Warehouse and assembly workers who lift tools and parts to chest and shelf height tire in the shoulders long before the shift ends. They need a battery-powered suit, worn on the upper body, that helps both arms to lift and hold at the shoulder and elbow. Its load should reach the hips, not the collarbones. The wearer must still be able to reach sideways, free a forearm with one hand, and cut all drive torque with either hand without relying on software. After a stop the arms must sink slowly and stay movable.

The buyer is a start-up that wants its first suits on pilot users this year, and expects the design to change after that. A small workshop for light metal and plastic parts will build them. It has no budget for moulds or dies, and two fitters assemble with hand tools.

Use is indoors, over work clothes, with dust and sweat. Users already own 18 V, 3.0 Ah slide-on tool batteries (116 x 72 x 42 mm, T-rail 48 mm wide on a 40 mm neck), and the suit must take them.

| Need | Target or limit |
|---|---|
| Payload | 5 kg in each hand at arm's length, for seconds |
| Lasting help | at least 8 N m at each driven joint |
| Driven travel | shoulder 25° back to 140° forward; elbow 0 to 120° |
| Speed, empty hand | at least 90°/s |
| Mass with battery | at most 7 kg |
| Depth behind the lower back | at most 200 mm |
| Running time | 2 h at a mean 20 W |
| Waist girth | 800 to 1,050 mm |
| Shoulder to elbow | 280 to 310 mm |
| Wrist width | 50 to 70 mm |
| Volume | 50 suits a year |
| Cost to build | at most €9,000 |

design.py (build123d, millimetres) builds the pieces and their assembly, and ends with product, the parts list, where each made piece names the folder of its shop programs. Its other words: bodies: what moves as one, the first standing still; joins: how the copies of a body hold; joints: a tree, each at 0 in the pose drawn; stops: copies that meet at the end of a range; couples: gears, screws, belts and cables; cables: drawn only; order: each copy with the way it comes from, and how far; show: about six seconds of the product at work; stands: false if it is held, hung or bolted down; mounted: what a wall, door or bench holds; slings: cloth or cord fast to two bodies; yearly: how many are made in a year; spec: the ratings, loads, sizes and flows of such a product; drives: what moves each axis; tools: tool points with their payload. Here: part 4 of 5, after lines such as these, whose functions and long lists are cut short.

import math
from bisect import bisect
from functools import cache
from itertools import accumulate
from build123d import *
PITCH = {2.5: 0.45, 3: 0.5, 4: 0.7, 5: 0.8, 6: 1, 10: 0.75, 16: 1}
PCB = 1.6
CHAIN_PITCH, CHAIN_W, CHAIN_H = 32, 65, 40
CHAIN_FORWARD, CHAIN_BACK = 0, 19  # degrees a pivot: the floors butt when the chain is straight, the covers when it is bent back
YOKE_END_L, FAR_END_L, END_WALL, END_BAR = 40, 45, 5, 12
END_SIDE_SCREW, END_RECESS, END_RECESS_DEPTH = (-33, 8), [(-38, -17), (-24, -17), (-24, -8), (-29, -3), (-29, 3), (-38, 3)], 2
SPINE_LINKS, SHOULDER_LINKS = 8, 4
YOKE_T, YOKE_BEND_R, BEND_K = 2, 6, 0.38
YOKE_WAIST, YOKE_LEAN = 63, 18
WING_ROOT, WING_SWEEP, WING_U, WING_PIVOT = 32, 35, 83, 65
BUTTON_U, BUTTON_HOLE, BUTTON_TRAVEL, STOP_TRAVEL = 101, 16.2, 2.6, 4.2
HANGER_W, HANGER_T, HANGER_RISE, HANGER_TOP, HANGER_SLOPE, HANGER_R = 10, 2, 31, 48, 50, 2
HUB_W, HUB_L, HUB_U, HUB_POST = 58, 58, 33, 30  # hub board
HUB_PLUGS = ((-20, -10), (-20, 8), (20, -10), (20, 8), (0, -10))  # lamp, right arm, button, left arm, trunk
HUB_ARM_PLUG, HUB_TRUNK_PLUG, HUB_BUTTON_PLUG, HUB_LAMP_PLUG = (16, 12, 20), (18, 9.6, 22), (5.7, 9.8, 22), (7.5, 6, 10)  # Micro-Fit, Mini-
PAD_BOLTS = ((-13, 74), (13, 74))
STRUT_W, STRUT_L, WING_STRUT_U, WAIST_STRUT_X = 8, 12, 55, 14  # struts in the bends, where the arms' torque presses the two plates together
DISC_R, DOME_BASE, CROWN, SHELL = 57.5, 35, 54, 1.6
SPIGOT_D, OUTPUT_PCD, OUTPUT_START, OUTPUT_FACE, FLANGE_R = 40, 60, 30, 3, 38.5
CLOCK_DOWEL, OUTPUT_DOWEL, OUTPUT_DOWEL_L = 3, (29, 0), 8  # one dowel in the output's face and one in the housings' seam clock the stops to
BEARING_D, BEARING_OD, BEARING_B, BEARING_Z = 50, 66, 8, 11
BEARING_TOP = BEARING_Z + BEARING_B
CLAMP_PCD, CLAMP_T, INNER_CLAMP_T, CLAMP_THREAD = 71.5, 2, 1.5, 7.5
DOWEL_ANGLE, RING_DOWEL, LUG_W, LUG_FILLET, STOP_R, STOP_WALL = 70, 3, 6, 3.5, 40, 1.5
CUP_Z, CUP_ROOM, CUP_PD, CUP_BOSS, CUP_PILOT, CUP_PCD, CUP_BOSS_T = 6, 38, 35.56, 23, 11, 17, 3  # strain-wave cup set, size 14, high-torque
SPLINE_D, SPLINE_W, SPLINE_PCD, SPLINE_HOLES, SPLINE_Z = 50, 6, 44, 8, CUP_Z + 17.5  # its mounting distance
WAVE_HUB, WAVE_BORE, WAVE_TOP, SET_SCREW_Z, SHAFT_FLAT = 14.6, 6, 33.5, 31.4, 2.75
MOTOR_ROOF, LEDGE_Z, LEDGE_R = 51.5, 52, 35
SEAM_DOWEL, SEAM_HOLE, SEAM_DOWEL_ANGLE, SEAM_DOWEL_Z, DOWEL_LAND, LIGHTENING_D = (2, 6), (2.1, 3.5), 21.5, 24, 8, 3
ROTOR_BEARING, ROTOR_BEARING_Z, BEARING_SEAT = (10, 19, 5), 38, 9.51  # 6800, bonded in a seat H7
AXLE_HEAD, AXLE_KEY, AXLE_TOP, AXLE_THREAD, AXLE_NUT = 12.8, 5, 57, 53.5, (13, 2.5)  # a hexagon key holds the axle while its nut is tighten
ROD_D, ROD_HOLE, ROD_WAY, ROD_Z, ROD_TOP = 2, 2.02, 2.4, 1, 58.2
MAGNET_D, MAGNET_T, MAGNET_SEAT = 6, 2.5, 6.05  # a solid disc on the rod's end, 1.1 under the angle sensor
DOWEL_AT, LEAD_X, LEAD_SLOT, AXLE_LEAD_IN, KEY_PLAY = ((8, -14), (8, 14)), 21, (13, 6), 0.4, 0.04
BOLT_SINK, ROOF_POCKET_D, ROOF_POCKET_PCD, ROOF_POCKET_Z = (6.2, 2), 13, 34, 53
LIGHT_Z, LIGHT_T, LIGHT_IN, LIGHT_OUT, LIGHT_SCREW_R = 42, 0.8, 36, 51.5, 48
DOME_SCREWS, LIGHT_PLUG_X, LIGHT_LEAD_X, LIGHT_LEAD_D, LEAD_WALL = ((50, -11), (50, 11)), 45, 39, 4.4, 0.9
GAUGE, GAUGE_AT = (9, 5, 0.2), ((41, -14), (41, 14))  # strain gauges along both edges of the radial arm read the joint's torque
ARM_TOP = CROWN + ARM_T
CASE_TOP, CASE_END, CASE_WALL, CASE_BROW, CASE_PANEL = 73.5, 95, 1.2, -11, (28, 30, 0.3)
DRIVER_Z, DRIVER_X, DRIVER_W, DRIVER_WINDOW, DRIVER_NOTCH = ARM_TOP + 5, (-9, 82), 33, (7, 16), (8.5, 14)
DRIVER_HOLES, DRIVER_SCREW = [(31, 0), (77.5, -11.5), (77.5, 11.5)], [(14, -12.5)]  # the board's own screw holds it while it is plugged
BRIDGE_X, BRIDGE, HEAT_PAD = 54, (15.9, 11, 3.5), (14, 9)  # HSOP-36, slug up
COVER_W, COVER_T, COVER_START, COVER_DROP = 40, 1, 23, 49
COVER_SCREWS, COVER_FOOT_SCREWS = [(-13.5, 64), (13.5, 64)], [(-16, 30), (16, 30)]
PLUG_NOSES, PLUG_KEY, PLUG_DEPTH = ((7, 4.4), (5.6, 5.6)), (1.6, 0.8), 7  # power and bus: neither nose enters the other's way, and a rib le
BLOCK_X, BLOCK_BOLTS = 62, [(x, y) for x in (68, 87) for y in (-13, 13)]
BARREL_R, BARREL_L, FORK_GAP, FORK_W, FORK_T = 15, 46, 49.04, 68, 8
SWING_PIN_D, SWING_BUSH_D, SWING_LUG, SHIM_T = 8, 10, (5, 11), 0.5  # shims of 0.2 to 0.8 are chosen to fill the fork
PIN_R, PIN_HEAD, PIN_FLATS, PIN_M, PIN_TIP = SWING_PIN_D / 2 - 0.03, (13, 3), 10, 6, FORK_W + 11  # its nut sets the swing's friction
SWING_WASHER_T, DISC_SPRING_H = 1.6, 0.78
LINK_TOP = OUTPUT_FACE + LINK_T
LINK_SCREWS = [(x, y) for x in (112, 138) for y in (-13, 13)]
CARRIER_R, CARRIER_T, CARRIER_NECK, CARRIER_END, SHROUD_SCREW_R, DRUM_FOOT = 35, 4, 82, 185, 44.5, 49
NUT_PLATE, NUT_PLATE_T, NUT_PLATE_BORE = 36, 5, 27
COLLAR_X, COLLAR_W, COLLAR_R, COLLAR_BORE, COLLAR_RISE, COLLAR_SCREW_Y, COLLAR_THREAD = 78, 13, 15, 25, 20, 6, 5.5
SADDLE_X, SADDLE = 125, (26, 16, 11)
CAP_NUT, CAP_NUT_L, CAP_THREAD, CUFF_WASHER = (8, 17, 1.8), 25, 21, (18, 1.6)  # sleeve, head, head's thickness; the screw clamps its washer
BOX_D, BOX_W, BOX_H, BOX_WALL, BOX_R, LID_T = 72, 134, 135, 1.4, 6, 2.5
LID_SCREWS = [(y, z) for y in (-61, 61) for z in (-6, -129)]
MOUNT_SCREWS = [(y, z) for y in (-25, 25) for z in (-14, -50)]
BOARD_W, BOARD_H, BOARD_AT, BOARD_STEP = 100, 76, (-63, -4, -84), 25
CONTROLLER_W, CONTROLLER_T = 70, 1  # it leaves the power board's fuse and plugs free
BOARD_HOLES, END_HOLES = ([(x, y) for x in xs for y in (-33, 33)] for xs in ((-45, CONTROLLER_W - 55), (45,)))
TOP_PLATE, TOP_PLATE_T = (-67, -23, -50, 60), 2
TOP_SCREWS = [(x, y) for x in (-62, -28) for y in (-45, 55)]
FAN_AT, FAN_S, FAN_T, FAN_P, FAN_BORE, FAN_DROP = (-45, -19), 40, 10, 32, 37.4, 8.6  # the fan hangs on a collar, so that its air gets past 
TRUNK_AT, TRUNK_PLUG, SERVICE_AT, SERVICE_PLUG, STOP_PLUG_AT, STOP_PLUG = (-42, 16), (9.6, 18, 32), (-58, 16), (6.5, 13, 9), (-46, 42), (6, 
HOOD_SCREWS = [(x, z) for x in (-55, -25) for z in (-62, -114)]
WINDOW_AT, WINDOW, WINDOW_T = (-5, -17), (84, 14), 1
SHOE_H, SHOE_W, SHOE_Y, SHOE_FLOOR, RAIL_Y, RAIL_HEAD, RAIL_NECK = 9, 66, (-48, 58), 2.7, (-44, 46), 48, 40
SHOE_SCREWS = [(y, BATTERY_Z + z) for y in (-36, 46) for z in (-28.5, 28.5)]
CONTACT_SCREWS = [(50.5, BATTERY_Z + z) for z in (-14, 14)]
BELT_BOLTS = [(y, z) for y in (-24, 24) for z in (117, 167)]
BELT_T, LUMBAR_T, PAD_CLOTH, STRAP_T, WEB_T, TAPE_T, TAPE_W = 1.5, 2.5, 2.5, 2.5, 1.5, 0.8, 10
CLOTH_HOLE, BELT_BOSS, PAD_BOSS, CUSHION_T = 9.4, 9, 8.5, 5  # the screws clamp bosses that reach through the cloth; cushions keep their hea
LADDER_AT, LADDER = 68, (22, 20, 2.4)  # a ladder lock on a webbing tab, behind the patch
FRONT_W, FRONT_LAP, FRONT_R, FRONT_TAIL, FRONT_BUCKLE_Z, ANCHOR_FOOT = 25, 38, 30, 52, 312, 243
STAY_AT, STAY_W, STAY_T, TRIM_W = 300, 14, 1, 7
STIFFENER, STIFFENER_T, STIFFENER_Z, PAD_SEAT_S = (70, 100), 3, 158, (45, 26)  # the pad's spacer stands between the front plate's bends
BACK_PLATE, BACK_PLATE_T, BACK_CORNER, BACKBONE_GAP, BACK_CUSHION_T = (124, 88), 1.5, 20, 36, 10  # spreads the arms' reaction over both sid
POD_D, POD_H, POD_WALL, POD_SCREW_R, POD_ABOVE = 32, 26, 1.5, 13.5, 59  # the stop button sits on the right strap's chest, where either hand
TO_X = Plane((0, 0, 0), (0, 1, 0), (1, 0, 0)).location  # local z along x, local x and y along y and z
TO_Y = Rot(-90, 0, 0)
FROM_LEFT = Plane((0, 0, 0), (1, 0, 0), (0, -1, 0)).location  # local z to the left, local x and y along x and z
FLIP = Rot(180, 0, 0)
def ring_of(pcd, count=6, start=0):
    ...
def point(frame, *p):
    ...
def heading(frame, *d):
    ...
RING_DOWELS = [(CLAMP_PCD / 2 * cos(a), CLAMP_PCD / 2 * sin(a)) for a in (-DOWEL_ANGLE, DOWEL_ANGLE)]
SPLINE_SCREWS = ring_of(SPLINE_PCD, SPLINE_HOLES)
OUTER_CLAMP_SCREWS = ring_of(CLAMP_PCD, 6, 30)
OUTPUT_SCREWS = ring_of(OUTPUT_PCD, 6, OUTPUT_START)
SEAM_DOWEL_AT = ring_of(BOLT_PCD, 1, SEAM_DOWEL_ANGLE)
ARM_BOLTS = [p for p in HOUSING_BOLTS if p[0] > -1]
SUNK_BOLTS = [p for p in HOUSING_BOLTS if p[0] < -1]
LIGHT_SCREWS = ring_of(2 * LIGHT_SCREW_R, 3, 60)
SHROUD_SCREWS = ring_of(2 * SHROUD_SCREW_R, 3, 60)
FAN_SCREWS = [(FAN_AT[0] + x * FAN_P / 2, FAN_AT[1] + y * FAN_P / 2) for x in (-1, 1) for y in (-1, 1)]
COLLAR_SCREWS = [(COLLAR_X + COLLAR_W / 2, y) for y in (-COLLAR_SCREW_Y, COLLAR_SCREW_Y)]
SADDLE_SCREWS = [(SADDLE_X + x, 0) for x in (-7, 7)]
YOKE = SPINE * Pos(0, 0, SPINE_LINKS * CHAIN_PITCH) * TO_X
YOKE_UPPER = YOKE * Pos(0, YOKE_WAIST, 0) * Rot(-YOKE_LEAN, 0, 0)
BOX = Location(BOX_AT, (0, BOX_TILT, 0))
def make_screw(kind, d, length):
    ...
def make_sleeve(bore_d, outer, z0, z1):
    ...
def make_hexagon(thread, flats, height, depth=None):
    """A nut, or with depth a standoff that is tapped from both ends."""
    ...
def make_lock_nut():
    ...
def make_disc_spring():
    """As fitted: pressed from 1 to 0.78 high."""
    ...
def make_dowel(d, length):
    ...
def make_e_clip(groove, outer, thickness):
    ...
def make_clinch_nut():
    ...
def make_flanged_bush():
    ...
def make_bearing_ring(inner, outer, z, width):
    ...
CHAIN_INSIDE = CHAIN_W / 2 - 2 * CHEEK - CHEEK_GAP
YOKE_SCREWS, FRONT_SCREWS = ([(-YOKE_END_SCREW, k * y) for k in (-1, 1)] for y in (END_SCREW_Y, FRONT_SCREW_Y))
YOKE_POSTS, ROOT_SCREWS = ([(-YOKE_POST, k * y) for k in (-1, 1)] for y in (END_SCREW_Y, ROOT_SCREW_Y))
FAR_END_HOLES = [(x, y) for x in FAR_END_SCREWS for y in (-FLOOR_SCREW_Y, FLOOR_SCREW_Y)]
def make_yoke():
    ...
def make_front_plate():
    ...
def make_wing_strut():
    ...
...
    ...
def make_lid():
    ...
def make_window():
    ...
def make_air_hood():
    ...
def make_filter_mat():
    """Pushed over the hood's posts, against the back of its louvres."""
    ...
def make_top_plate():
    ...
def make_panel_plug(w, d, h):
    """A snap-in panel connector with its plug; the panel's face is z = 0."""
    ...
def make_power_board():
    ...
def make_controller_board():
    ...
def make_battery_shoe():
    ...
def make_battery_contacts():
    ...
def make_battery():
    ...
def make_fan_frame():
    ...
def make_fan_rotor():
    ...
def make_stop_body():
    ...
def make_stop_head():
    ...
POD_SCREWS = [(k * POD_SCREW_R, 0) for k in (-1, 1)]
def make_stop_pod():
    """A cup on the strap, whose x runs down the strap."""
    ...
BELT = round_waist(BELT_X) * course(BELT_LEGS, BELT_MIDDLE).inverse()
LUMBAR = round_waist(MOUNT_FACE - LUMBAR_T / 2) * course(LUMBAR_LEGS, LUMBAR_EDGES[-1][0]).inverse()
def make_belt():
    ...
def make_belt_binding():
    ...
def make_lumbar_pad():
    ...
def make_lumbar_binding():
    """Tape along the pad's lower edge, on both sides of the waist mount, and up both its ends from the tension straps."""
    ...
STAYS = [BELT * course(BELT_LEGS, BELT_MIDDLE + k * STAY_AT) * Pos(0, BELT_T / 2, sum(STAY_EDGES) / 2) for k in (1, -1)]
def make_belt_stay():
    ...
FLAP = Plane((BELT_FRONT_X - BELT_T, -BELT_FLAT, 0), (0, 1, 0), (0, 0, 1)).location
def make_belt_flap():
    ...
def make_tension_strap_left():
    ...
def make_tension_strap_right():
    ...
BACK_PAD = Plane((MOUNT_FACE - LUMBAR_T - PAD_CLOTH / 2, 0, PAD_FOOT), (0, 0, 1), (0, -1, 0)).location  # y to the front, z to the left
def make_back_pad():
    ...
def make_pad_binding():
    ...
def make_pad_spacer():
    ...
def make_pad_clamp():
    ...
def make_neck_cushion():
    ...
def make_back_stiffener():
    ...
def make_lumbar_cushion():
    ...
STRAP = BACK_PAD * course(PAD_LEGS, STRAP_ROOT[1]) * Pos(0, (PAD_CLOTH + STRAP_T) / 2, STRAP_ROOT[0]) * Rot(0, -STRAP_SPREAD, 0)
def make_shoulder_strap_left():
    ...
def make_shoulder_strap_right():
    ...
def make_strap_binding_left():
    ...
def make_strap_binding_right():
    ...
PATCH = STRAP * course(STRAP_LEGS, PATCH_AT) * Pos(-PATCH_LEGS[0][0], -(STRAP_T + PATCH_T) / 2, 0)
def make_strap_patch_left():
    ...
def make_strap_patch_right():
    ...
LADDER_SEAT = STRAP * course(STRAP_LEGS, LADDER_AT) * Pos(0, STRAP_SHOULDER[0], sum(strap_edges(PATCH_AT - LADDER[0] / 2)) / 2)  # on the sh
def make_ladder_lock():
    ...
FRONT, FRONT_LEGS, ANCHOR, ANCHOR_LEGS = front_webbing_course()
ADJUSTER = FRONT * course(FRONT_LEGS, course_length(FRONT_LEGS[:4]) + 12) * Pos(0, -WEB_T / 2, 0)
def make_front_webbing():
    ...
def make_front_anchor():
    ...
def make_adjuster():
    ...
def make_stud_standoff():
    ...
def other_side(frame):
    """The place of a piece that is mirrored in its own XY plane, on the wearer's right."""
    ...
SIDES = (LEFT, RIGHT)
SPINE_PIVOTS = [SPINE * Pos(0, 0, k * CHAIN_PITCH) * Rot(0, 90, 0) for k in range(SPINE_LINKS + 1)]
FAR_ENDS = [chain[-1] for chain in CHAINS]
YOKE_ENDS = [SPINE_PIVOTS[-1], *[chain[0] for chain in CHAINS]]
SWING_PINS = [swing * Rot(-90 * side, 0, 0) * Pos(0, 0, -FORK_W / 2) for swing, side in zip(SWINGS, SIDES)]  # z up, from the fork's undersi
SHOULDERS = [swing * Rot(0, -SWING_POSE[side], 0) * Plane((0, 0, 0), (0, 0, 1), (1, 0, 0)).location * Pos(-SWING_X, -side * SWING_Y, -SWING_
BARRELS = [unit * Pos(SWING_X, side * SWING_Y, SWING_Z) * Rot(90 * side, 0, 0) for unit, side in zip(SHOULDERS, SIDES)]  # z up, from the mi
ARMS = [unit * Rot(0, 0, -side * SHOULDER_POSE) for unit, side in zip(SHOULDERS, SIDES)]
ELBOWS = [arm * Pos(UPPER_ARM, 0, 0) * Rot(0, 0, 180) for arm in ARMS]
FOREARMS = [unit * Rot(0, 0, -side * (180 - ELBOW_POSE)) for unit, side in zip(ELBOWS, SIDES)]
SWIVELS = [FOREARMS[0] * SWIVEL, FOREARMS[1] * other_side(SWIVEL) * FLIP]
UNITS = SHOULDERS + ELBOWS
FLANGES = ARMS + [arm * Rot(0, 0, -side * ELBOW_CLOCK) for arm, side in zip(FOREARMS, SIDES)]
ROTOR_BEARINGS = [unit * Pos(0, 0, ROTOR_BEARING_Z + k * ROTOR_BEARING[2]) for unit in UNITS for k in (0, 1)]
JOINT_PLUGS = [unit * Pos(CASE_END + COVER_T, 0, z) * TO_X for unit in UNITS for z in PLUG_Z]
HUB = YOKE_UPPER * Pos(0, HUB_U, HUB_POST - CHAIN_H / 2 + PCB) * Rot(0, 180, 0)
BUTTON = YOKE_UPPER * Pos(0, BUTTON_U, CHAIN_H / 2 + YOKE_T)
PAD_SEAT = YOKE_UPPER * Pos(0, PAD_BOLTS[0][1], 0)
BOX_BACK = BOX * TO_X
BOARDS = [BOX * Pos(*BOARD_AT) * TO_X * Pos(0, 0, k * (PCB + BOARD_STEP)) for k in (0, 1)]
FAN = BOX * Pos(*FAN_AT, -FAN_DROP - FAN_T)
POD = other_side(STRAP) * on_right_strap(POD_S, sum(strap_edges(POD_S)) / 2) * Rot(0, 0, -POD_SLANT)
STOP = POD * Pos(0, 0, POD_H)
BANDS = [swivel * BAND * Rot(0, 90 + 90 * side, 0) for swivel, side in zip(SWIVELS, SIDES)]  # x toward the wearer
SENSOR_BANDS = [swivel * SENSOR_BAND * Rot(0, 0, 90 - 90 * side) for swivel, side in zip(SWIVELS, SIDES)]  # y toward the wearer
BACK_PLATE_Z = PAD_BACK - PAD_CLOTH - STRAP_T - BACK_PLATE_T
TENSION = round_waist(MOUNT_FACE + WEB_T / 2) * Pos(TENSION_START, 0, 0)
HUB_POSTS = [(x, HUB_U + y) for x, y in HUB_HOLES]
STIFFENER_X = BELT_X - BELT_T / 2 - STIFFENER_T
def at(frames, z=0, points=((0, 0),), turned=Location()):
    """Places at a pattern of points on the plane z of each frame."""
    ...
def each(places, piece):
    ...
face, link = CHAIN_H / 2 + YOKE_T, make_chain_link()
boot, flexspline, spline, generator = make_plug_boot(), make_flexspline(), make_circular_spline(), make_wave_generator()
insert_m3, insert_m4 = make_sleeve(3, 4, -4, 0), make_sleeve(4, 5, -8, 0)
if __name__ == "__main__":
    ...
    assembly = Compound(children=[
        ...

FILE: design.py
        # yoke
        YOKE * Pos(0, 0, CHAIN_H / 2) * make_yoke(),  # Yoke-1
        YOKE * Pos(0, 0, -face) * make_front_plate(),  # Front plate-1
        *[YOKE_UPPER * Pos(side * WING_ROOT, WING_STRUT_U, 0) * Rot(0, side * WING_SWEEP / 2, 0) * make_wing_strut() for side in SIDES],  # Wing strut
        *[YOKE * Pos(side * WAIST_STRUT_X, YOKE_WAIST, 0) * Rot(-YOKE_LEAN / 2, 0, 90) * make_waist_strut() for side in SIDES],  # Waist strut
        *each(at(YOKE_ENDS, face, YOKE_SCREWS) + at(YOKE_ENDS[0], -face, FRONT_SCREWS, FLIP) + at(YOKE_ENDS[1:], -face, ROOT_SCREWS, FLIP), make_screw("ISO7380", 4, 6)),  # Yoke screw
        *each(at(YOKE_ENDS[1:], face, YOKE_POSTS), make_screw("ISO7380", 3, 6)),  # Wing screw
        *each(at(YOKE_ENDS[0], -CHAIN_H / 2, YOKE_POSTS), make_hexagon(3, 5.5, CHAIN_H, 8)),  # Yoke standoff
        *each(at(YOKE_ENDS[0], face, YOKE_POSTS) + at(YOKE_ENDS[0], -face, YOKE_POSTS, FLIP), make_screw("ISO7380", 3, 6)),  # Standoff screw
        YOKE_UPPER * Pos(0, WING_U + CHAIN_W / 2 + HANGER_RISE, HANGER_Z) * TO_Y * make_hanger(),  # Hanger-1
        *each(at(YOKE_UPPER * TO_Y, WING_U + CHAIN_W / 2 + HANGER_T, [(x, -HANGER_Z) for x in (-HANGER_FOOT, HANGER_FOOT)]), make_screw("ISO7380", 3, 6)),  # Hanger screw
        BUTTON * make_button_body(),  # Power button-1
        BUTTON * make_button_lens(),  # Button lens-1
        BUTTON * Pos(0, 0, -YOKE_T - 3) * make_hexagon(16, 18, 3),  # Button nut-1
        HUB * make_hub_board(),  # Hub board-1
        *each(at(HUB, PCB, HUB_PLUGS[1::2]), make_plug_block(*HUB_ARM_PLUG)),  # Hub connector
        HUB * Pos(*HUB_PLUGS[4], PCB) * make_plug_block(*HUB_TRUNK_PLUG),  # Hub trunk connector-1
        HUB * Pos(*HUB_PLUGS[2], PCB) * make_plug_block(*HUB_BUTTON_PLUG),  # Hub button connector-1
        HUB * Pos(*HUB_PLUGS[0], PCB) * make_plug_block(*HUB_LAMP_PLUG),  # Hub lamp connector-1
        *each(at(YOKE_UPPER, -CHAIN_H / 2, HUB_POSTS), make_hexagon(3, 5.5, HUB_POST, 8)),  # Hub standoff
        *each(at(YOKE_UPPER, HUB_POST - CHAIN_H / 2 + PCB, HUB_POSTS) + at(YOKE_UPPER, -face, HUB_POSTS, FLIP), make_screw("ISO7380", 3, 6)),  # Hub screw
        *each(at(YOKE_UPPER, -CHAIN_H / 2, PAD_BOLTS), make_clinch_nut()),  # Clinch nut
        PAD_SEAT * make_pad_spacer(),  # Pad spacer-1
        PAD_SEAT * Pos(0, 0, BACK_PLATE_Z) * make_pad_clamp(),  # Pad clamp-1
        *each(at(YOKE_UPPER, BACK_PLATE_Z, PAD_BOLTS, FLIP), make_screw("ISO7380", 4, 40)),  # Pad screw
        *each([PAD_SEAT * Pos(0, 0, BACK_PLATE_Z - BACK_CUSHION_T) * Rot(0, 0, a) for a in (0, 180)], make_neck_cushion()),  # Neck cushion
        # side swing
        *each(FAR_ENDS, make_swing_fork()),  # Swing fork
        *each(at(FAR_ENDS, -CHAIN_H / 2 - FORK_T, FAR_END_HOLES, FLIP), make_screw("ISO10642", 4, 12)),  # Fork screw
        *each(SWING_PINS, make_swing_pin()),  # Swing pin
        *each(at(SWING_PINS, FORK_W), make_sleeve(6.4, 14, 0, SWING_WASHER_T)),  # Swing washer
        *each(at(SWING_PINS, FORK_W + SWING_WASHER_T), make_disc_spring()),  # Swing disc spring
        *each(at(SWING_PINS, FORK_W + SWING_WASHER_T + DISC_SPRING_H), make_lock_nut()),  # Swing nut
        SHOULDERS[0] * make_swing_block_left(),  # Left swing block-1
        SHOULDERS[1] * make_swing_block_right(),  # Right swing block-1
        *each([barrel * way * Pos(0, 0, BARREL_L / 2) for barrel in BARRELS for way in (Location(), FLIP)], make_flanged_bush()),  # Swing bush
        *each([barrel * way * Pos(0, 0, BARREL_L / 2 + 1) for barrel in BARRELS for way in (Location(), FLIP)], make_sleeve(SWING_PIN_D, 14, 0, SHIM_T)),  # Swing shim
        # joint units: left and right shoulder, left and right elbow
        *each(UNITS, make_gear_housing()),  # Gear housing
        *each(UNITS, make_motor_housing()),  # Motor housing
        *each(FLANGES, make_output_flange()),  # Output flange
        *each(UNITS, make_bearing_ring(BEARING_D, BEARING_D + 7.6, BEARING_Z, BEARING_B)),  # Output bearing inner ring
        *each(FLANGES, make_bearing_ring(BEARING_D + 7.6, BEARING_OD, BEARING_Z, BEARING_B)),  # Output bearing outer ring
        *each(at(UNITS, BEARING_Z - INNER_CLAMP_T), make_inner_clamp_ring()),  # Inner clamp ring
        *each(at(UNITS, BEARING_Z - INNER_CLAMP_T, SPLINE_SCREWS, FLIP), make_screw("ISO7380", 3, 6)),  # Inner clamp screw
        *each(FLANGES[:2], make_shoulder_stop_ring()),  # Shoulder stop ring
        *each(FLANGES[2:], make_elbow_stop_ring()),  # Elbow stop ring
        *each(at(FLANGES, BEARING_TOP + CLAMP_T, OUTER_CLAMP_SCREWS), make_screw("ISO7380", 2.5, 8)),  # Outer clamp screw
        *each(at(FLANGES, BEARING_Z, RING_DOWELS), make_dowel(RING_DOWEL, 10)),  # Ring dowel
        *each(at(FLANGES, 0, [OUTPUT_DOWEL]), make_dowel(CLOCK_DOWEL, OUTPUT_DOWEL_L)),  # Output dowel
        *each(at(UNITS, SEAM_DOWEL_Z, SEAM_DOWEL_AT), make_dowel(*SEAM_DOWEL)),  # Seam dowel
        *each(FLANGES[:2], flexspline),  # Shoulder flexspline
        *each(FLANGES[2:], flexspline),  # Elbow flexspline
        *each(SHOULDERS, spline),  # Shoulder circular spline
        *each(ELBOWS, spline),  # Elbow circular spline
        *each(SHOULDERS, generator),  # Shoulder wave generator
        *each(ELBOWS, generator),  # Elbow wave generator
        *each(at(FLANGES, CUP_Z + CUP_BOSS_T, ring_of(CUP_PCD)), make_screw("ISO4762", 4, 8)),  # Flexspline screw
        *each(at(UNITS, SPLINE_Z + SPLINE_W, SPLINE_SCREWS), make_screw("ISO7380", 3, 10)),  # Spline screw
        *each(UNITS, make_grease_shield()),  # Grease shield
        *each([unit * place * Pos(0, 0, SHAFT_FLAT + 4) for unit in UNITS for place in SET_SCREWS], make_screw("ISO4026", 3, 4)),  # Generator set screw
        *each(at(UNITS, SPLINE_Z - 0.7), make_e_clip(5, 11, 0.7)),  # Generator clip
        *each(UNITS, make_rotor_hub()),  # Rotor hub
        *each(UNITS, make_magnet_rotor()),  # Motor rotor
        *each(UNITS, make_stator_stack()),  # Motor stator
        *each(UNITS, make_stator_windings()),  # Motor windings
        *each(UNITS, make_hall_board()),  # Hall board
        *each(UNITS, make_rotor_axle()),  # Rotor axle
        *each(ROTOR_BEARINGS, make_bearing_ring(ROTOR_BEARING[0], 12.9, 0, ROTOR_BEARING[2])),  # Rotor bearing inner ring
        *each(ROTOR_BEARINGS, make_bearing_ring(12.9, ROTOR_BEARING[1], 0, ROTOR_BEARING[2])),  # Rotor bearing outer ring
        *each(UNITS, make_bearing_spacer()),  # Bearing spacer
        *each(at(UNITS, CROWN), make_hexagon(10, *AXLE_NUT)),  # Axle nut
        *each(FLANGES, make_sensor_rod()),  # Sensor rod
        *each(FLANGES, make_magnet_holder()),  # Magnet holder
        *each(at(FLANGES, ROD_TOP), make_sensor_magnet()),  # Sensor magnet
        *each(at(UNITS, CROWN - BOLT_SINK[1], SUNK_BOLTS), make_screw("ISO7380", 3, 30)),  # Housing screw
        *each(at(UNITS, MOTOR_ROOF, DOWEL_AT), make_dowel(3, 6)),  # Arm dowel
        *each(UNITS, make_light_ring()),  # Light ring
        *each(UNITS, make_dome()),  # Dome
        *each(at(UNITS, LIGHT_Z), make_light_board()),  # Light board
        *each(at(UNITS, LIGHT_Z, LIGHT_SCREWS, FLIP), make_screw("TAPPING", 2.2, 6.5)),  # Light board screw
        *each(at(UNITS, CROWN), make_radial_arm()),  # Radial arm
        *each(at(UNITS, ARM_TOP, GAUGE_AT), make_torque_gauge()),  # Torque gauge
        *each(at(UNITS, ARM_TOP, DOME_SCREWS), make_screw("TAPPING", 2.9, 13)),  # Dome screw
        *each(at(UNITS, 0, [(LEAD_X, 0)]), make_lead_bush()),  # Lead bush
        *each(at(UNITS, ARM_TOP, ARM_BOLTS), make_screw("ISO4762", 3, 35)),  # Arm bolt
        *each(at(SHOULDERS, ARM_TOP, BLOCK_BOLTS), make_screw("ISO10642", 4, 12)),  # Swing block bolt
        *each([place for unit in ELBOWS for place in at(unit, ARM_TOP, BLOCK_BOLTS) + at(unit, OUTPUT_FACE, BLOCK_BOLTS, FLIP)], make_screw("ISO10642", 4, 10)),  # Elbow block bolt
        *each(at(UNITS, 0, DRIVER_HOLES + DRIVER_SCREW), make_sleeve(3.2, 5, ARM_TOP, DRIVER_Z)),  # Driver spacer
        *each(at(UNITS, DRIVER_Z), make_driver_board()),  # Driver board
        *each(at(UNITS, DRIVER_Z + PCB, DRIVER_SCREW), make_screw("ISO7380", 3, 10)),  # Driver screw
        *each(at(UNITS, DRIVER_Z + PCB, [(BRIDGE_X, 0)]), make_bridge_chip()),  # Bridge chip
        *each(at(UNITS, BRIDGE_TOP, [(BRIDGE_X, 0)]), make_heat_pad()),  # Heat pad
        *each(UNITS, make_driver_case()),  # Driver case
        *each(at(UNITS, CASE_TOP - 2.5, DRIVER_HOLES[1:]), make_screw("ISO7380", 3, 16)),  # Case screw
        *each(UNITS, make_joint_socket()),  # Joint socket
        *each(at(UNITS, CASE_TOP), make_joint_cover()),  # Joint cover
        *each(at(UNITS, CASE_TOP + COVER_T, DRIVER_HOLES[:1]), make_screw("ISO7380", 3, 20)),  # Cover screw
        *each(at([unit * TO_X for unit in UNITS], CASE_END + COVER_T, COVER_SCREWS), make_screw("TAPPING", 2.2, 6.5)),  # Cover end screw
        *each(at([unit * TO_X for unit in UNITS], CASE_END + COVER_T, COVER_FOOT_SCREWS), make_screw("ISO7380", 2.5, 6)),  # Cover foot screw
        *each(JOINT_PLUGS[::2], make_joint_plug(PLUG_NOSES[0])),  # Power plug
        *each(JOINT_PLUGS[1::2], make_joint_plug(PLUG_NOSES[1])),  # Bus plug
        *each(JOINT_PLUGS[::2], boot),  # Power boot
        *each(JOINT_PLUGS[1::2], boot),  # Bus boot
        # arms
        *each(at(ARMS, OUTPUT_FACE - CARRIER_T), make_shoulder_carrier()),  # Shoulder carrier
        *each(ARMS, make_shoulder_shroud()),  # Shoulder shroud
        *each(at(ARMS, OUTPUT_FACE - CARRIER_T, SHROUD_SCREWS, FLIP), make_screw("TAPPING", 2.9, 9.5)),  # Shroud screw
        *each(at(ARMS, OUTPUT_FACE - CARRIER_T, OUTPUT_SCREWS, FLIP), make_screw("ISO7380", 4, 10)),  # Carrier screw
        *each(at(ARMS, OUTPUT_FACE), make_upper_arm_link()),  # Upper-arm link
        *each(at(ARMS, OUTPUT_FACE - CARRIER_T - NUT_PLATE_T, [(SADDLE_X, 0)]), make_nut_plate()),  # Nut plate
        *each(at(ARMS, LINK_TOP, LINK_SCREWS), make_screw("ISO7380", 4, 14)),  # Link screw
        *each(at(ARMS, LINK_TOP, [(COLLAR_X, 0)], TO_X), make_cable_collar()),  # Cable collar
        *each(at(ARMS, LINK_TOP, [(SADDLE_X, 0)]), make_sleeve_saddle()),  # Sleeve saddle
        *each(at(ARMS, LINK_TOP, SADDLE_SCREWS, FLIP), insert_m3),  # Saddle insert
        *each(at(ARMS, OUTPUT_FACE, COLLAR_SCREWS + SADDLE_SCREWS, FLIP), make_screw("ISO10642", 3, 8)),  # Guide screw
        *each([unit * BLOCK for unit in ELBOWS], make_elbow_block()),  # Elbow block
        FOREARMS[0] * make_elbow_bracket_left(),  # Left elbow bracket-1
        FOREARMS[1] * make_elbow_bracket_right(),  # Right elbow bracket-1
        *each(at(FLANGES[2:], -3, OUTPUT_SCREWS, FLIP), make_screw("ISO10642", 4, 12)),  # Bracket screw
        *each(SWIVELS, make_forearm_cuff()),  # Forearm cuff
        *each(BANDS, make_cuff_liner()),  # Cuff liner
        *each([band * Rot(0, a, 0) for band in BANDS for a in (0, 180)], make_cuff_hook_tape()),  # Cuff hook tape
        *each(BANDS, make_cuff_strap()),  # Cuff strap
        *each(BANDS, make_strap_pad()),  # Strap pad
        *each(SENSOR_BANDS, make_sensor_band()),  # Sensor band
        *each(at(SENSOR_BANDS, 0, [(0, -SENSOR_DROP)], TO_Y), make_muscle_sensor()),  # Muscle sensor
        *each(SWIVELS, make_swivel_cap()),  # Swivel cap
        *each(at(SWIVELS, CAP_NUT_Z), make_cap_nut()),  # Cap nut
        *each(at(SWIVELS, CUFF_WASHER_Z, turned=FLIP), make_sleeve(6.4, CUFF_WASHER[0], 0, CUFF_WASHER[1])),  # Cuff washer
        *each(at(SWIVELS, CUFF_WASHER_Z - CUFF_WASHER[1], turned=FLIP), make_screw("ISO7380", 6, 12)),  # Cuff screw
        # control box
        BOX * make_box(),  # Box-1
        *each(at(BOX_BACK, 4 - BOX_D, MOUNT_SCREWS), make_screw("ISO7380", 4, 12)),  # Box screw
        *each(at(BOARDS[0], 0, BOARD_HOLES + END_HOLES), insert_m3),  # Board insert
        BOARDS[0] * make_power_board(),  # Power board-1

        *each(at(BOARDS[0], PCB, BOARD_HOLES), make_stud_standoff()),  # Board standoff
        BOARDS[1] * make_controller_board(),  # Controller board-1
        *each(at(BOARDS[1], CONTROLLER_T, BOARD_HOLES) + at(BOARDS[0], PCB, END_HOLES), make_screw("ISO7380", 3, 6)),  # Board screw
        BOX * make_top_plate(),  # Top plate-1
        *each(at(BOX, TOP_PLATE_T, TOP_SCREWS), make_screw("TAPPING", 2.9, 9.5)),  # Top plate screw
        BOX * Pos(*FAN_AT, 0) * make_vent_ring(),  # Vent ring-1
        FAN * make_fan_frame(),  # Fan frame-1
        FAN * make_fan_rotor(),  # Fan rotor-1
        *each(at(BOX, TOP_PLATE_T, FAN_SCREWS), make_screw("ISO7380", 3, 25)),  # Fan screw
        *each(at(BOX, -FAN_DROP - FAN_T, FAN_SCREWS, FLIP), make_hexagon(3, 5.5, 4)),  # Fan nut
        BOX * Pos(*TRUNK_AT, 0) * make_panel_plug(*TRUNK_PLUG),  # Trunk connector-1
        BOX * Pos(*SERVICE_AT, 0) * make_panel_plug(*SERVICE_PLUG),  # Service connector-1
        BOX * Pos(*STOP_PLUG_AT, 0) * make_panel_plug(*STOP_PLUG),  # Stop connector-1
        BOX * make_air_hood(),  # Air hood-1
        BOX * make_filter_mat(),  # Filter mat-1
        *each(at(BOX * FROM_LEFT, BOX_W / 2 + 3, HOOD_SCREWS), make_screw("TAPPING", 2.9, 9.5)),  # Hood screw
        BOX * make_lid(),  # Lid-1
        *each(at(BOX_BACK, 0, LID_SCREWS), make_screw("TAPPING", 2.9, 13)),  # Lid screw
        BOX_BACK * Pos(*WINDOW_AT, -WINDOW_T) * make_window(),  # Window-1
        BOX * make_battery_shoe(),  # Battery shoe-1
        *each(at(BOX_BACK, -LID_T, SHOE_SCREWS, FLIP), make_screw("TAPPING", 2.9, 9.5)),  # Shoe screw
        BOX * make_battery_contacts(),  # Battery contacts-1
        *each(at(BOX_BACK, -LID_T, CONTACT_SCREWS, FLIP), make_screw("ISO7380", 3, 10)),  # Contact screw
        BOX * make_battery(),  # Battery-1
        # harness
        LUMBAR * make_lumbar_pad(),  # Lumbar pad-1
        BELT * make_belt(),  # Belt-1
        BELT * make_belt_binding(),  # Belt binding-1
        LUMBAR * make_lumbar_binding(),  # Lumbar binding-1
        *each(STAYS, make_belt_stay()),  # Belt stay
        FLAP * make_belt_flap(),  # Belt flap-1
        TENSION * make_tension_strap_left(),  # Left tension strap-1
        other_side(TENSION) * make_tension_strap_right(),  # Right tension strap-1
        TO_X * Pos(0, STIFFENER_Z, STIFFENER_X) * make_back_stiffener(),  # Back stiffener-1
        *each(at(TO_X, STIFFENER_X, BELT_BOLTS, FLIP), make_screw("ISO7380", 4, 10)),  # Belt screw
        TO_X * Pos(0, STIFFENER_Z, STIFFENER_X - CUSHION_T) * make_lumbar_cushion(),  # Lumbar cushion-1
        BACK_PAD * make_back_pad(),  # Back pad-1
        BACK_PAD * make_pad_binding(),  # Pad binding-1
        STRAP * make_shoulder_strap_left(),  # Left shoulder strap-1
        other_side(STRAP) * make_shoulder_strap_right(),  # Right shoulder strap-1
        STRAP * make_strap_binding_left(),  # Left strap binding-1
        other_side(STRAP) * make_strap_binding_right(),  # Right strap binding-1
        PATCH * make_strap_patch_left(),  # Left strap patch-1
        other_side(PATCH) * make_strap_patch_right(),  # Right strap patch-1
        *each([LADDER_SEAT, other_side(LADDER_SEAT)], make_ladder_lock()),  # Ladder lock
        *each([FRONT, other_side(FRONT)], make_front_webbing()),  # Front webbing
        *each([ANCHOR, other_side(ANCHOR)], make_front_anchor()),  # Front anchor
        *each([ADJUSTER, other_side(ADJUSTER)], make_adjuster()),  # Adjuster
        POD * make_stop_pod(),  # Stop pod-1
        *each(at(POD, -STRAP_T, POD_SCREWS, FLIP), make_sleeve(3.2, 7, 0, 0.5)),  # Pod washer
        *each(at(POD, -STRAP_T - 0.5, POD_SCREWS, FLIP), make_screw("TAPPING", 2.9, 9.5)),  # Pod screw
        STOP * make_stop_body(),  # Stop button-1
        STOP * make_stop_head(),  # Stop button head-1
        STOP * make_sleeve(16, 20, -POD_WALL - 4, -POD_WALL),  # Stop button nut-1
    ])


# ================================================================ product
def made(name, material, finish, **more):
    return {name: {"folder": name.lower().replace(" ", "_").replace("-", "_"), "material": material, "finish": finish, **more}}


def standard(size, *names, finish=None):
    return {name: {"bought": size, **({"finish": finish} if finish else {})} for name in names}


def unit_part(name, sold_as, material, finish, grams, *threads, **more):
    return {name: {"bought": sold_as, "material": material, "finish": finish, "grams": grams, **({"threads": list(threads)} if threads else {}), **more}}


def thread(d, start, end, male=False):
    return {"male": male, "d": d, "pitch": PITCH[d], "from": list(start), "to": list(end)}


def tapped(d, z0, z1, points=((0, 0),), male=False):
    return [thread(d, (x, y, z0), (x, y, z1), male) for x, y in points]


ALLOY, HARD_ALLOY, SHEET_ALLOY, STAINLESS = "aluminium 6061-T6", "aluminium 7075-T6", "aluminium 5052-H32", "stainless steel 304"
BLACK, ANODISED, WHITE, CLOTH, BLUE_TAPE = "#1b1b1d plastic", "black anodised", "#f2f2ee paint", "#17171a fabric", "#1238d8 fabric"
BRIGHT = "stainless steel"
CARRIER = f"enclosed cable carrier {CHAIN_W} x {CHAIN_H}, pitch {CHAIN_PITCH}, one-piece links without camber, glass-filled nylon"
SPINE_CHAIN, CHAIN_NAMES = f"{CARRIER}, interlocking covers", [f"Chain link {c}" for c in "ABCD"]
SHOULDER_CHAIN = f"{CARRIER}, tubular crossbars, {SHOULDER_LINKS} links and end links with threaded steel sockets"
MOTOR = "frameless torque motor 50 x 8, bore 26, 0.25 N m, Hall sensors, 48 V winding, leads cut short"
OUTPUT_BEARING = f"crossed roller bearing {BEARING_D} x {BEARING_OD} x {BEARING_B}, slim, sealed"
POWER_BUTTON, STOP_BUTTON = "latching push switch for a 16 mm hole, steel bezel, blue lamp 12 V, 3 A", "emergency stop switch for a 16 mm hole, short body, mushroom head 30 mm, 2 NC, 3 A"
CUFF_CLOSURE = f"hook-and-loop strap {BAND_W} mm with pull tab, and its self-adhesive hook tapes"
POWER_PLUG, BUS_PLUG = (f"latching cable plug 10 mm, polarised, {rating}, with boot" for rating in ("2 poles, 9 A", "4 poles, 3 A"))
FAN_UNIT = "axial fan 40 x 40 x 10, 5 V, 11 m3/h"
RATIO, REDUCER_RATED, REDUCER_PEAK, EFFICIENCY = {"Shoulder": 100, "Elbow": 80}, 10, {"Shoulder": 36, "Elbow": 30}, 0.7
TORQUE_PER_AMP, PEAK_AMPS, SPEED = 0.25 / 3.4, {"Shoulder": 6.8, "Elbow": 6.5}, {"Shoulder": 120, "Elbow": 150}  # 2000 rpm of the motor, on 18 V with an empty hand
FAR_END_THREADS = tapped(4, -CHAIN_H / 2, END_WALL - CHAIN_H / 2, FAR_END_HOLES)


def yoke_end_threads(*rows):
    """A row of sockets is its thread, -1 for the floor or 1 for the cover, and its places."""
    return [*[t for d, k, holes in rows for t in tapped(d, k * CHAIN_H / 2, k * (CHAIN_H / 2 - END_WALL), holes)],
            *[thread(3, *[(END_SIDE_SCREW[0], k * y, END_SIDE_SCREW[1]) for y in (CHAIN_W / 2, CHAIN_INSIDE)]) for k in (-1, 1)]]


def reducer(joint):
    name = f"strain wave reducer, high-torque cup component set 14 (type CSG-14-2A, with one-piece wave generator 10 long), {RATIO[joint]} to 1, {REDUCER_RATED} N m, peak {REDUCER_PEAK[joint]} N m"
    set_screws = [thread(3, point(place, 0, 0, WAVE_HUB / 2), point(place, 0, 0, WAVE_BORE / 2)) for place in SET_SCREWS]
    return (unit_part(f"{joint} circular spline", name, "alloy steel 42CrMo4", "steel", 45) | unit_part(f"{joint} flexspline", name, "alloy steel 42CrMo4", "steel", 18)
            | unit_part(f"{joint} wave generator", name, "bearing steel 100Cr6", "steel", 27, *set_screws))


def standoff(name, length):
    return unit_part(name, f"hexagon standoff M3 x {length}, female-female, 5.5 across flats, aluminium", ALLOY, "aluminium", round(length / 16, 1), *tapped(3, 0, 8), *tapped(3, length, length - 8))


PIECES = {}
for entry in [
    *[made(name, "PA12", BLACK) for name in ("Waist mount", "Pad spacer", "Swing fork", "Driver case", "Shoulder shroud", "Sleeve saddle",
                                             "Left elbow bracket", "Right elbow bracket", "Grease shield", "Stop pod", "Box", "Lid", "Air hood", "Battery shoe", "Lead bush",
                                             "Wing strut", "Waist strut")],
    *[made(name, "PA12", "#f2f2ee plastic") for name in ("Forearm cuff", "Swivel cap")],
    made("Yoke", ALLOY, WHITE),
    made("Joint cover", SHEET_ALLOY, WHITE),
    made("Front plate", HARD_ALLOY, ANODISED),
    *[made(name, ALLOY, ANODISED) for name in ("Elbow block", "Left swing block", "Right swing block", "Upper-arm link", "Nut plate", "Motor housing")],
    *[made(name, HARD_ALLOY, "aluminium") for name in ("Gear housing", "Output flange", "Rotor hub", "Shoulder stop ring", "Elbow stop ring", "Inner clamp ring")],
    *[made(name, ALLOY, "aluminium") for name in ("Bearing spacer", "Cable collar", "Vent ring")],
    made("Hanger", SHEET_ALLOY, "aluminium"),
    made("Sensor rod", STAINLESS, "stainless steel"),
    *[made(name, "FR4", "#1c6b35 plastic") for name in ("Power board", "Controller board", "Hub board", "Driver board")],
    *[made(name, "fabric", CLOTH) for name in ("Belt", "Belt flap", "Lumbar pad", "Back pad", "Left shoulder strap", "Right shoulder strap", "Left tension strap", "Right tension strap", "Front webbing", "Front anchor")],  # mesh, spacer fabric and webbing
    made("Back stiffener", "ABS", BLACK),
    made("Rotor axle", HARD_ALLOY, "aluminium", threads=tapped(10, AXLE_TOP, AXLE_THREAD, male=True)),
    made("Swing pin", HARD_ALLOY, "grey anodised", threads=tapped(PIN_M, PIN_TIP, FORK_W, male=True)),
    *[made(name, HARD_ALLOY, ANODISED) for name in ("Shoulder carrier", "Radial arm", "Pad clamp")],
    made("Light board", "FR4", "#f2f2ee plastic"),
    made("Light ring", "acrylic", "#4fc8ff plastic"),
    made("Dome", "resin", "#8f9cf0 plastic"),
    made("Window", "acrylic", "#1f55ff plastic"),
    made("Top plate", "acrylic", "clear"),
    *[made(name, "leather", "#35302f fabric") for name in ("Left strap patch", "Right strap patch")],
    *[made(name, "foam", "#e6e6e2 fabric") for name in ("Cuff liner", "Strap pad")],
    *[made(name, "foam", CLOTH) for name in ("Lumbar cushion", "Neck cushion", "Filter mat")],
    made("Magnet holder", ALLOY, "aluminium"),
    # Every machine screw without a lock nut, and the axle nut, is set with medium thread locker.
    standard("INSERT M3x4", "Saddle insert", "Board insert"),
    standard("INSERT M4x8", "Mount insert"),
    standard("CLINCH M4", "Clinch nut"),
    standard("ISO7380 M2.5x6", "Cover foot screw"),
    standard("ISO7380 M2.5x8", "Outer clamp screw"),
    standard("ISO7380 M3x6", "Standoff screw", "Wing screw", "Hanger screw", "Hub screw", "Inner clamp screw", "Board screw", finish=BRIGHT),
    standard("ISO7380 M3x16", "Case screw"),
    standard("ISO7380 M3x20", "Cover screw", finish=BRIGHT),
    standard("ISO7380 M3x25", "Fan screw", finish=BRIGHT),
    standard("ISO7380 M3x30", "Housing screw"),
    standard("ISO7380 M4x6", "Yoke screw", finish=BRIGHT),
    standard("ISO7380 M4x12", "Box screw", finish=BRIGHT),
    standard("ISO7380 M4x14", "Link screw", finish=BRIGHT),
    standard("ISO7380 M4x40", "Pad screw"),
    standard("ISO4762 M4x8", "Flexspline screw"),  # class 12.9
    standard("ISO4762 M3x35", "Arm bolt"),
    standard("ISO4762 M4x12", "Foot screw"),
    standard("ISO10642 M4x10", "Elbow block bolt"),
    standard("ISO10642 M3x8", "Guide screw"),
    standard("ISO7380 M4x10", "Carrier screw", "Belt screw"),
    standard("ISO10642 M4x12", "Fork screw", "Bracket screw", "Swing block bolt"),
    standard("ISO7380 M6x12", "Cuff screw"),
    standard("ISO4026 M3x4", "Generator set screw"),
    standard("TAPPING 2.2x6.5", "Light board screw", "Cover end screw"),
    standard("ISO7380 M3x10", "Spline screw", "Contact screw", "Driver screw"),
    standard("TAPPING 2.9x9.5", "Shroud screw", "Top plate screw", "Shoe screw", "Pod screw"),
    standard("TAPPING 2.9x9.5", "Hood screw", finish="blackened steel"),
    standard("TAPPING 2.9x13", "Dome screw", "Lid screw", finish="blackened steel"),
    standard("ISO10511 M3", "Fan nut"),
    standard("ISO7089 M3", "Pod washer"),
    standard("ISO2338 3x6", "Arm dowel"),
    standard("ISO2338 3x10", "Ring dowel"),
    standard("ISO2338 3x8", "Output dowel"),
    standard("ISO2338 2x6", "Seam dowel"),
    standard("DIN6799 5", "Generator clip"),
    standard("ISO7040 M6", "Swing nut"),
    standard("BEARING 6800", "Rotor bearing inner ring", "Rotor bearing outer ring"),
    unit_part("Spine foot", f"end link with pins and threaded steel sockets for {SPINE_CHAIN}", "PA6-GF30", BLACK, 42, *FAR_END_THREADS),
    unit_part("Spine link", f"chain link for {SPINE_CHAIN}", "PA6-GF30", BLACK, 31),
    unit_part("Spine head", f"end link with bores and threaded steel sockets for {SPINE_CHAIN}", "PA6-GF30", BLACK, 36, *yoke_end_threads((4, -1, FRONT_SCREWS), (4, 1, YOKE_SCREWS))),
    unit_part("Chain root", SHOULDER_CHAIN, "PA6-GF30", BLACK, 46, *yoke_end_threads((4, -1, ROOT_SCREWS), (4, 1, YOKE_SCREWS), (3, 1, YOKE_POSTS))),
    *[unit_part(name, SHOULDER_CHAIN, "PA6-GF30", BLACK, 29) for name in CHAIN_NAMES],
    unit_part("Chain end", SHOULDER_CHAIN, "PA6-GF30", BLACK, 41, *FAR_END_THREADS),
    reducer("Shoulder"),
    reducer("Elbow"),
    unit_part("Motor stator", MOTOR, "electrical steel M270-35A", "steel", 39.6),
    unit_part("Motor windings", MOTOR, "copper", "copper", 43),
    unit_part("Hall board", MOTOR, "FR4", "#1c6b35 plastic", 1.9),
    unit_part("Motor rotor", MOTOR, "mild steel S235", "nickel", 32.5),
    unit_part("Output bearing inner ring", OUTPUT_BEARING, "bearing steel 100Cr6", "steel", 36),
    unit_part("Output bearing outer ring", OUTPUT_BEARING, "bearing steel 100Cr6", "steel", 44),
    unit_part("Sensor magnet", f"disc magnet {MAGNET_D} x {MAGNET_T}, neodymium N35H, magnetised across", "mild steel S235", "nickel", 0.53),
    unit_part("Swing bush", "flanged plain bush 8 x 10 x 10, flange 15, plastic", "acetal (POM)", BLACK, 0.55),
    unit_part("Swing shim", f"shim ring DIN 988, 8 x 14 x {SHIM_T}", "spring steel", "steel", 0.4),
    unit_part("Swing washer", "flat washer 6.4 x 14 x 1.6, hardened", "steel C45", "blackened steel", 1.5),
    unit_part("Swing disc spring", "disc spring DIN 2093 A, 12.5 x 6.2 x 0.7, 660 N", "spring steel", "blackened steel", 0.5),
    unit_part("Foot washer", "large washer DIN 9021, 4.3 x 12 x 1", "mild steel S235", "zinc steel", 0.8),
    unit_part("Axle nut", "panel nut M10 x 0.75, 13 across flats, 2.5 high", "brass C360", "nickel", 1.4, *tapped(10, 0, AXLE_NUT[1])),  # not magnetic: the sensor magnet turns over it
    unit_part("Driver spacer", "solder-on spacer 3.2 x 5 x 5, tinned brass", "brass C360", "nickel", 0.5),
    unit_part("Cap nut", f"sleeve nut M6 x {CAP_NUT_L}, flat head {CAP_NUT[1]}, hexagon socket 4, steel", "mild steel S235", WHITE, 8.5, *tapped(6, -CAP_NUT_L, CAP_THREAD - CAP_NUT_L)),
    unit_part("Cuff washer", "large washer DIN 9021, 6.4 x 18 x 1.6", "mild steel S235", "zinc steel", 2.8),
    unit_part("Sensor band", f"elastic arm band {BAND_W} mm, with hook-and-loop closure", "fabric", "#f2f2ee fabric", 4),  # its closure is not drawn
    unit_part("Torque gauge", "foil strain gauge, half bridge, 1 kilohm, for aluminium, with leads", "PET", "#c8892b plastic", 0.02),
    unit_part("Muscle sensor", "dry-electrode muscle sensor 35 x 22 with amplifier, 3.3 V, analogue output, with lead", "ABS", "#e6e6e2 plastic", 3.5),
    unit_part("Cuff strap", CUFF_CLOSURE, "fabric", "#f2f2ee fabric", 5),
    unit_part("Cuff hook tape", CUFF_CLOSURE, "fabric", "#f2f2ee fabric", 0.3),
    unit_part("Bridge chip", "dual full bridge DRV8432, HSOP-36, 50 V, 7 A, peak 12 A", "bakelite", BLACK, 1.8),
    unit_part("Heat pad", "thermal gap pad 14 x 9 x 6, 6 W/m K", "silicone", "#9aa0a8 rubber", 2),
    standoff("Yoke standoff", CHAIN_H),
    standoff("Hub standoff", HUB_POST),
    unit_part("Board standoff", f"hexagon standoff M3 x {BOARD_STEP}, male-female, 5.5 across flats, aluminium", ALLOY, "aluminium", 1.7, *tapped(3, 0, -6, male=True), *tapped(3, BOARD_STEP, BOARD_STEP - 8)),
    unit_part("Power button", POWER_BUTTON, STAINLESS, "stainless steel", 13.7, *tapped(16, 0, -15, male=True)),
    unit_part("Button lens", POWER_BUTTON, "PC", "#1f55ff plastic", 2.3),
    unit_part("Button nut", "panel nut M16 x 1, 18 across flats", "brass C360", "nickel", 2.4, *tapped(16, 0, 3)),
    unit_part("Stop button", STOP_BUTTON, "PA6", BLACK, 7, *tapped(16, -0.5, -9.5, male=True)),
    unit_part("Stop button head", STOP_BUTTON, "PC", "#c0281e plastic", 7),
    unit_part("Stop button nut", "ring nut M16 x 1, plastic", "PA6", BLACK, 0.6, *tapped(16, -POD_WALL, -POD_WALL - 4)),
    unit_part("Fan frame", FAN_UNIT, "PBT-GF30", BLACK, 10),
    unit_part("Fan rotor", FAN_UNIT, "PBT-GF30", BLACK, 5),
    *[unit_part(name, f"wire-to-board connector {size}, latching, polarised, with its plug", "PA6", "#efece0 plastic", grams)  # the leads bend aside at its top
      for name, size, grams in (("Hub connector", "3 mm, 8 poles, 8 A a pole", 4), ("Hub trunk connector", "4.2 mm, 8 poles, 9 A a pole", 7), ("Hub button connector", "4.14 mm, 2 poles", 2),
                                ("Hub lamp connector", "2.5 mm, 2 poles", 0.6))],
    unit_part("Trunk connector", "snap-in panel connector 4.2 mm, 8 poles, 9 A a pole, for panels to 2 mm, with its plug", "PA6", "#efece0 plastic", 8),
    unit_part("Service connector", "snap-in panel connector 2.5 mm, 4 poles, with its cap", "PA6", "#e0c23a plastic", 1.5),
    unit_part("Stop connector", "snap-in panel connector 2 mm, 4 poles, with its plug", "PA6", BLACK, 1.2),
    unit_part("Joint socket", "twin panel socket 10 mm, coded ways, 2 poles 9 A and 4 poles 3 A", "PA6", BLACK, 3),
    unit_part("Power plug", POWER_PLUG, "PA6", BLACK, 2),
    unit_part("Power boot", POWER_PLUG, "PVC", "#f2f2ee plastic", 1),
    unit_part("Bus plug", BUS_PLUG, "PA6", BLACK, 2),
    unit_part("Bus boot", BUS_PLUG, "PVC", "#1f8fe8 plastic", 1),
    unit_part("Battery", "slide-on lithium-ion tool battery 18 V 3.0 Ah, with protection and thermistor", "PC-ABS", BLACK, 400),
    unit_part("Battery contacts", "terminal block for slide-on tool battery 18 V, 30 A, with brass inserts", "PA6-GF30", BLACK, 8, *[thread(3, (SHOE_FLOOR, y, z), (6.5, y, z)) for y, z in CONTACT_SCREWS]),
    unit_part("Adjuster", f"webbing adjuster clip {FRONT_W} mm, with cam lever", "acetal (POM)", BLACK, 3.2),  # its lever is not drawn
    unit_part("Ladder lock", f"ladder lock {LADDER[1]} mm, on a webbing tab", "acetal (POM)", BLACK, 1.5),
    unit_part("Belt stay", f"nylon stay tape {STAY_W} mm", "fabric", "#2a2a2e fabric", 0.6),
    unit_part("Lumbar binding", f"nylon tape {TRIM_W} mm", "fabric", BLUE_TAPE, 0.4),
    *[unit_part(name, "nylon binding tape 22 mm, folded", "fabric", BLUE_TAPE, grams) for name, grams in (("Belt binding", 9), ("Pad binding", 5), ("Left strap binding", 5), ("Right strap binding", 5))],
]:
    PIECES |= entry

# copies of a piece in one joint unit or one arm, where there are several
PER_UNIT = {"Inner clamp screw": SPLINE_HOLES, "Outer clamp screw": 6, "Ring dowel": 2, "Flexspline screw": 6, "Spline screw": SPLINE_HOLES, "Generator set screw": 2, "Rotor bearing inner ring": 2,
            "Rotor bearing outer ring": 2, "Housing screw": 2, "Arm dowel": 2, "Light board screw": 3, "Dome screw": 2, "Arm bolt": 4, "Torque gauge": 2, "Driver spacer": 4,
            "Case screw": 2, "Cover end screw": 2, "Cover foot screw": 2, "Fork screw": 4, "Swing bush": 2, "Shroud screw": 3, "Carrier screw": 6, "Link screw": 4, "Saddle insert": 2,
            "Guide screw": 4, "Bracket screw": 6, "Swing shim": 2, "Swing block bolt": 4, "Elbow block bolt": 8, "Cuff hook tape": 2}
HAND = ("Left", "Right")
UNIT_NAMES = [f"{hand.lower()} {joint.lower()}" for joint in RATIO for hand in HAND]


def of(k, *names):
    """The copies of these pieces in joint unit k, or on side k."""
    return [f"{name}-{k * PER_UNIT.get(name, 1) + n + 1}" for name in names for n in range(PER_UNIT.get(name, 1))]


def numbered(name, last, first=1):
    return [f"{name}-{n}" for n in range(first, last + 1)]


def gear(k, part):
    return f"{list(RATIO)[k // 2]} {part}-{k % 2 + 1}"


def xyz(v):
    return [round(c, 5) for c in v]


def stator_side(k):
    return [gear(k, "circular spline"), *of(
        k, "Gear housing", "Motor housing", "Output bearing inner ring", "Inner clamp ring", "Inner clamp screw", "Spline screw", "Motor stator", "Motor windings", "Hall board", "Rotor axle",
        "Rotor bearing inner ring", "Bearing spacer", "Axle nut", "Housing screw", "Arm dowel", "Light ring", "Dome", "Light board", "Light board screw", "Radial arm", "Dome screw", "Arm bolt",
        "Grease shield", "Torque gauge", "Driver screw", "Cover foot screw", "Seam dowel", "Power plug", "Bus plug",
        "Lead bush", "Driver spacer", "Driver board", "Bridge chip", "Heat pad", "Driver case", "Case screw", "Joint socket", "Joint cover", "Cover screw", "Cover end screw", "Power boot", "Bus boot")]


def output_side(k):
    return [gear(k, "flexspline"), gear(k, "stop ring"), *of(k, "Output flange", "Output bearing outer ring", "Outer clamp screw", "Ring dowel", "Output dowel", "Flexspline screw", "Sensor rod", "Magnet holder", "Sensor magnet")]


def joint(name, on, moves, frame, axis, limits=None, kind="hinge", **more):
    return {"name": name, "type": kind, "on": on, "moves": moves, "at": xyz(frame.position), "axis": xyz(heading(frame, *axis)), **({"range": list(limits)} if limits else {}), **more}


def link_stops(hinges, links):
    """A chain's hinges end on the floors and on the covers of their two links."""
    return [{"joint": hinge["name"], "at": end, "between": links[n:n + 2]} for n, hinge in enumerate(hinges) for end in hinge["range"]]


SPINE_BODIES = ["frame", *[f"spine link {n + 1}" for n in range(SPINE_LINKS)], "yoke"]
CHAIN_BODIES = [["yoke", *[f"{hand.lower()} chain link {n + 1}" for n in range(SHOULDER_LINKS)], f"{hand.lower()} chain end"] for hand in HAND]
STATOR_BODIES = [f"{hand.lower()} {part}" for part in ("shoulder unit", "upper arm") for hand in HAND]
OUTPUT_BODIES = [f"{hand.lower()} {part}" for part in ("carrier", "forearm") for hand in HAND]
UPPER_HARNESS = ["Back pad-1", "Pad binding-1", *[f"{hand} {part}-1" for hand in HAND for part in ("shoulder strap", "strap binding", "strap patch")], *numbered("Front webbing", 2), *numbered("Ladder lock", 2),
                 "Stop pod-1", *numbered("Pod washer", 2), *numbered("Pod screw", 2), "Stop button-1", "Stop button nut-1"]

STRUTS = [*numbered("Wing strut", 2), *numbered("Waist strut", 2)]
HUB_CONNECTORS = [*numbered("Hub connector", 2), *[f"Hub {name} connector-1" for name in ("trunk", "button", "lamp")]]
SPINE_COPIES = ["Spine foot-1", *numbered("Spine link", SPINE_LINKS), "Spine head-1"]
CHAIN_COPIES = [of(k, "Chain root", *CHAIN_NAMES, "Chain end") for k in (0, 1)]

BODIES = {"frame": ["Waist mount-1"], **{body: [copy] for body, copy in zip(SPINE_BODIES[1:-1], SPINE_COPIES[1:-1])}}
BODIES["yoke"] = ["Spine head-1", *numbered("Chain root", 2), "Yoke-1", "Front plate-1", *STRUTS, *numbered("Yoke screw", 12), *numbered("Yoke standoff", 2), *numbered("Standoff screw", 4), "Hanger-1",
                  *numbered("Wing screw", 4), *numbered("Hanger screw", 2), "Power button-1", "Button nut-1", "Hub board-1", *HUB_CONNECTORS, *numbered("Hub standoff", 3),
                  *numbered("Hub screw", 6), *numbered("Clinch nut", 2), "Pad spacer-1", "Pad clamp-1", *numbered("Neck cushion", 2), *numbered("Pad screw", 2), *UPPER_HARNESS]
# The spine stands straight on its links' stop faces, where the arms' load keeps it. It bends back freely, with the wearer
JOINTS = [joint(f"spine {n + 1}", *SPINE_BODIES[n:n + 2], pivot, (0, -1, 0), (-CHAIN_BACK, CHAIN_FORWARD)) for n, pivot in enumerate(SPINE_PIVOTS)]
STOPS = link_stops(JOINTS, SPINE_COPIES)
BODIES |= {"power button": ["Button lens-1"], "stop button": ["Stop button head-1"]}
JOINTS += [joint("power button", "yoke", "power button", BUTTON, (0, 0, -1), (0, BUTTON_TRAVEL), "slide", holds_by=["Button lens-1", "Power button-1"]),
           joint("stop button", "yoke", "stop button", STOP, (0, 0, -1), (0, STOP_TRAVEL), "slide", holds_by=["Stop button head-1", "Stop button-1"])]
COUPLES, DRIVES = [], []
JOINS = [
    *[[insert, "Waist mount-1", "press"] for insert in numbered("Mount insert", 8)],  # all brass inserts are melted in
    *[[insert, "Box-1", "press"] for insert in numbered("Board insert", 6)],
    *[[strut, "Front plate-1", "glue"] for strut in STRUTS],
    *[[nut, "Front plate-1", "press"] for nut in numbered("Clinch nut", 2)],
    *[[plug, "Hub board-1", "solder"] for plug in HUB_CONNECTORS],
    ["Trunk connector-1", "Box-1", "snap"], ["Service connector-1", "Box-1", "snap"], ["Stop connector-1", "Box-1", "snap"], ["Battery-1", "Battery shoe-1", "snap"],
    ["Filter mat-1", "Air hood-1", "press"],
    ["Vent ring-1", "Top plate-1", "glue"], ["Window-1", "Lid-1", "glue"], ["Lumbar cushion-1", "Back stiffener-1", "glue"],
    *[[cushion, "Pad clamp-1", "glue"] for cushion in numbered("Neck cushion", 2)],
    # The belt is cut from loop-faced cloth, the flap and the tension straps from hook-faced webbing. Each is sewn at one end only:
    # the flap to the belt's left end, the straps to the lumbar pad. Their free ends are pressed on the belt, which closes and sets it
    *[[piece, "Belt-1", "sew"] for piece in ("Lumbar pad-1", "Belt binding-1", "Belt flap-1", *numbered("Belt stay", 2), *numbered("Front anchor", 2))],
    *[[piece, "Lumbar pad-1", "sew"] for piece in ("Lumbar binding-1", "Left tension strap-1", "Right tension strap-1")],
    *[[piece, "Back pad-1", "sew"] for piece in ("Pad binding-1", "Lumbar pad-1")],
]
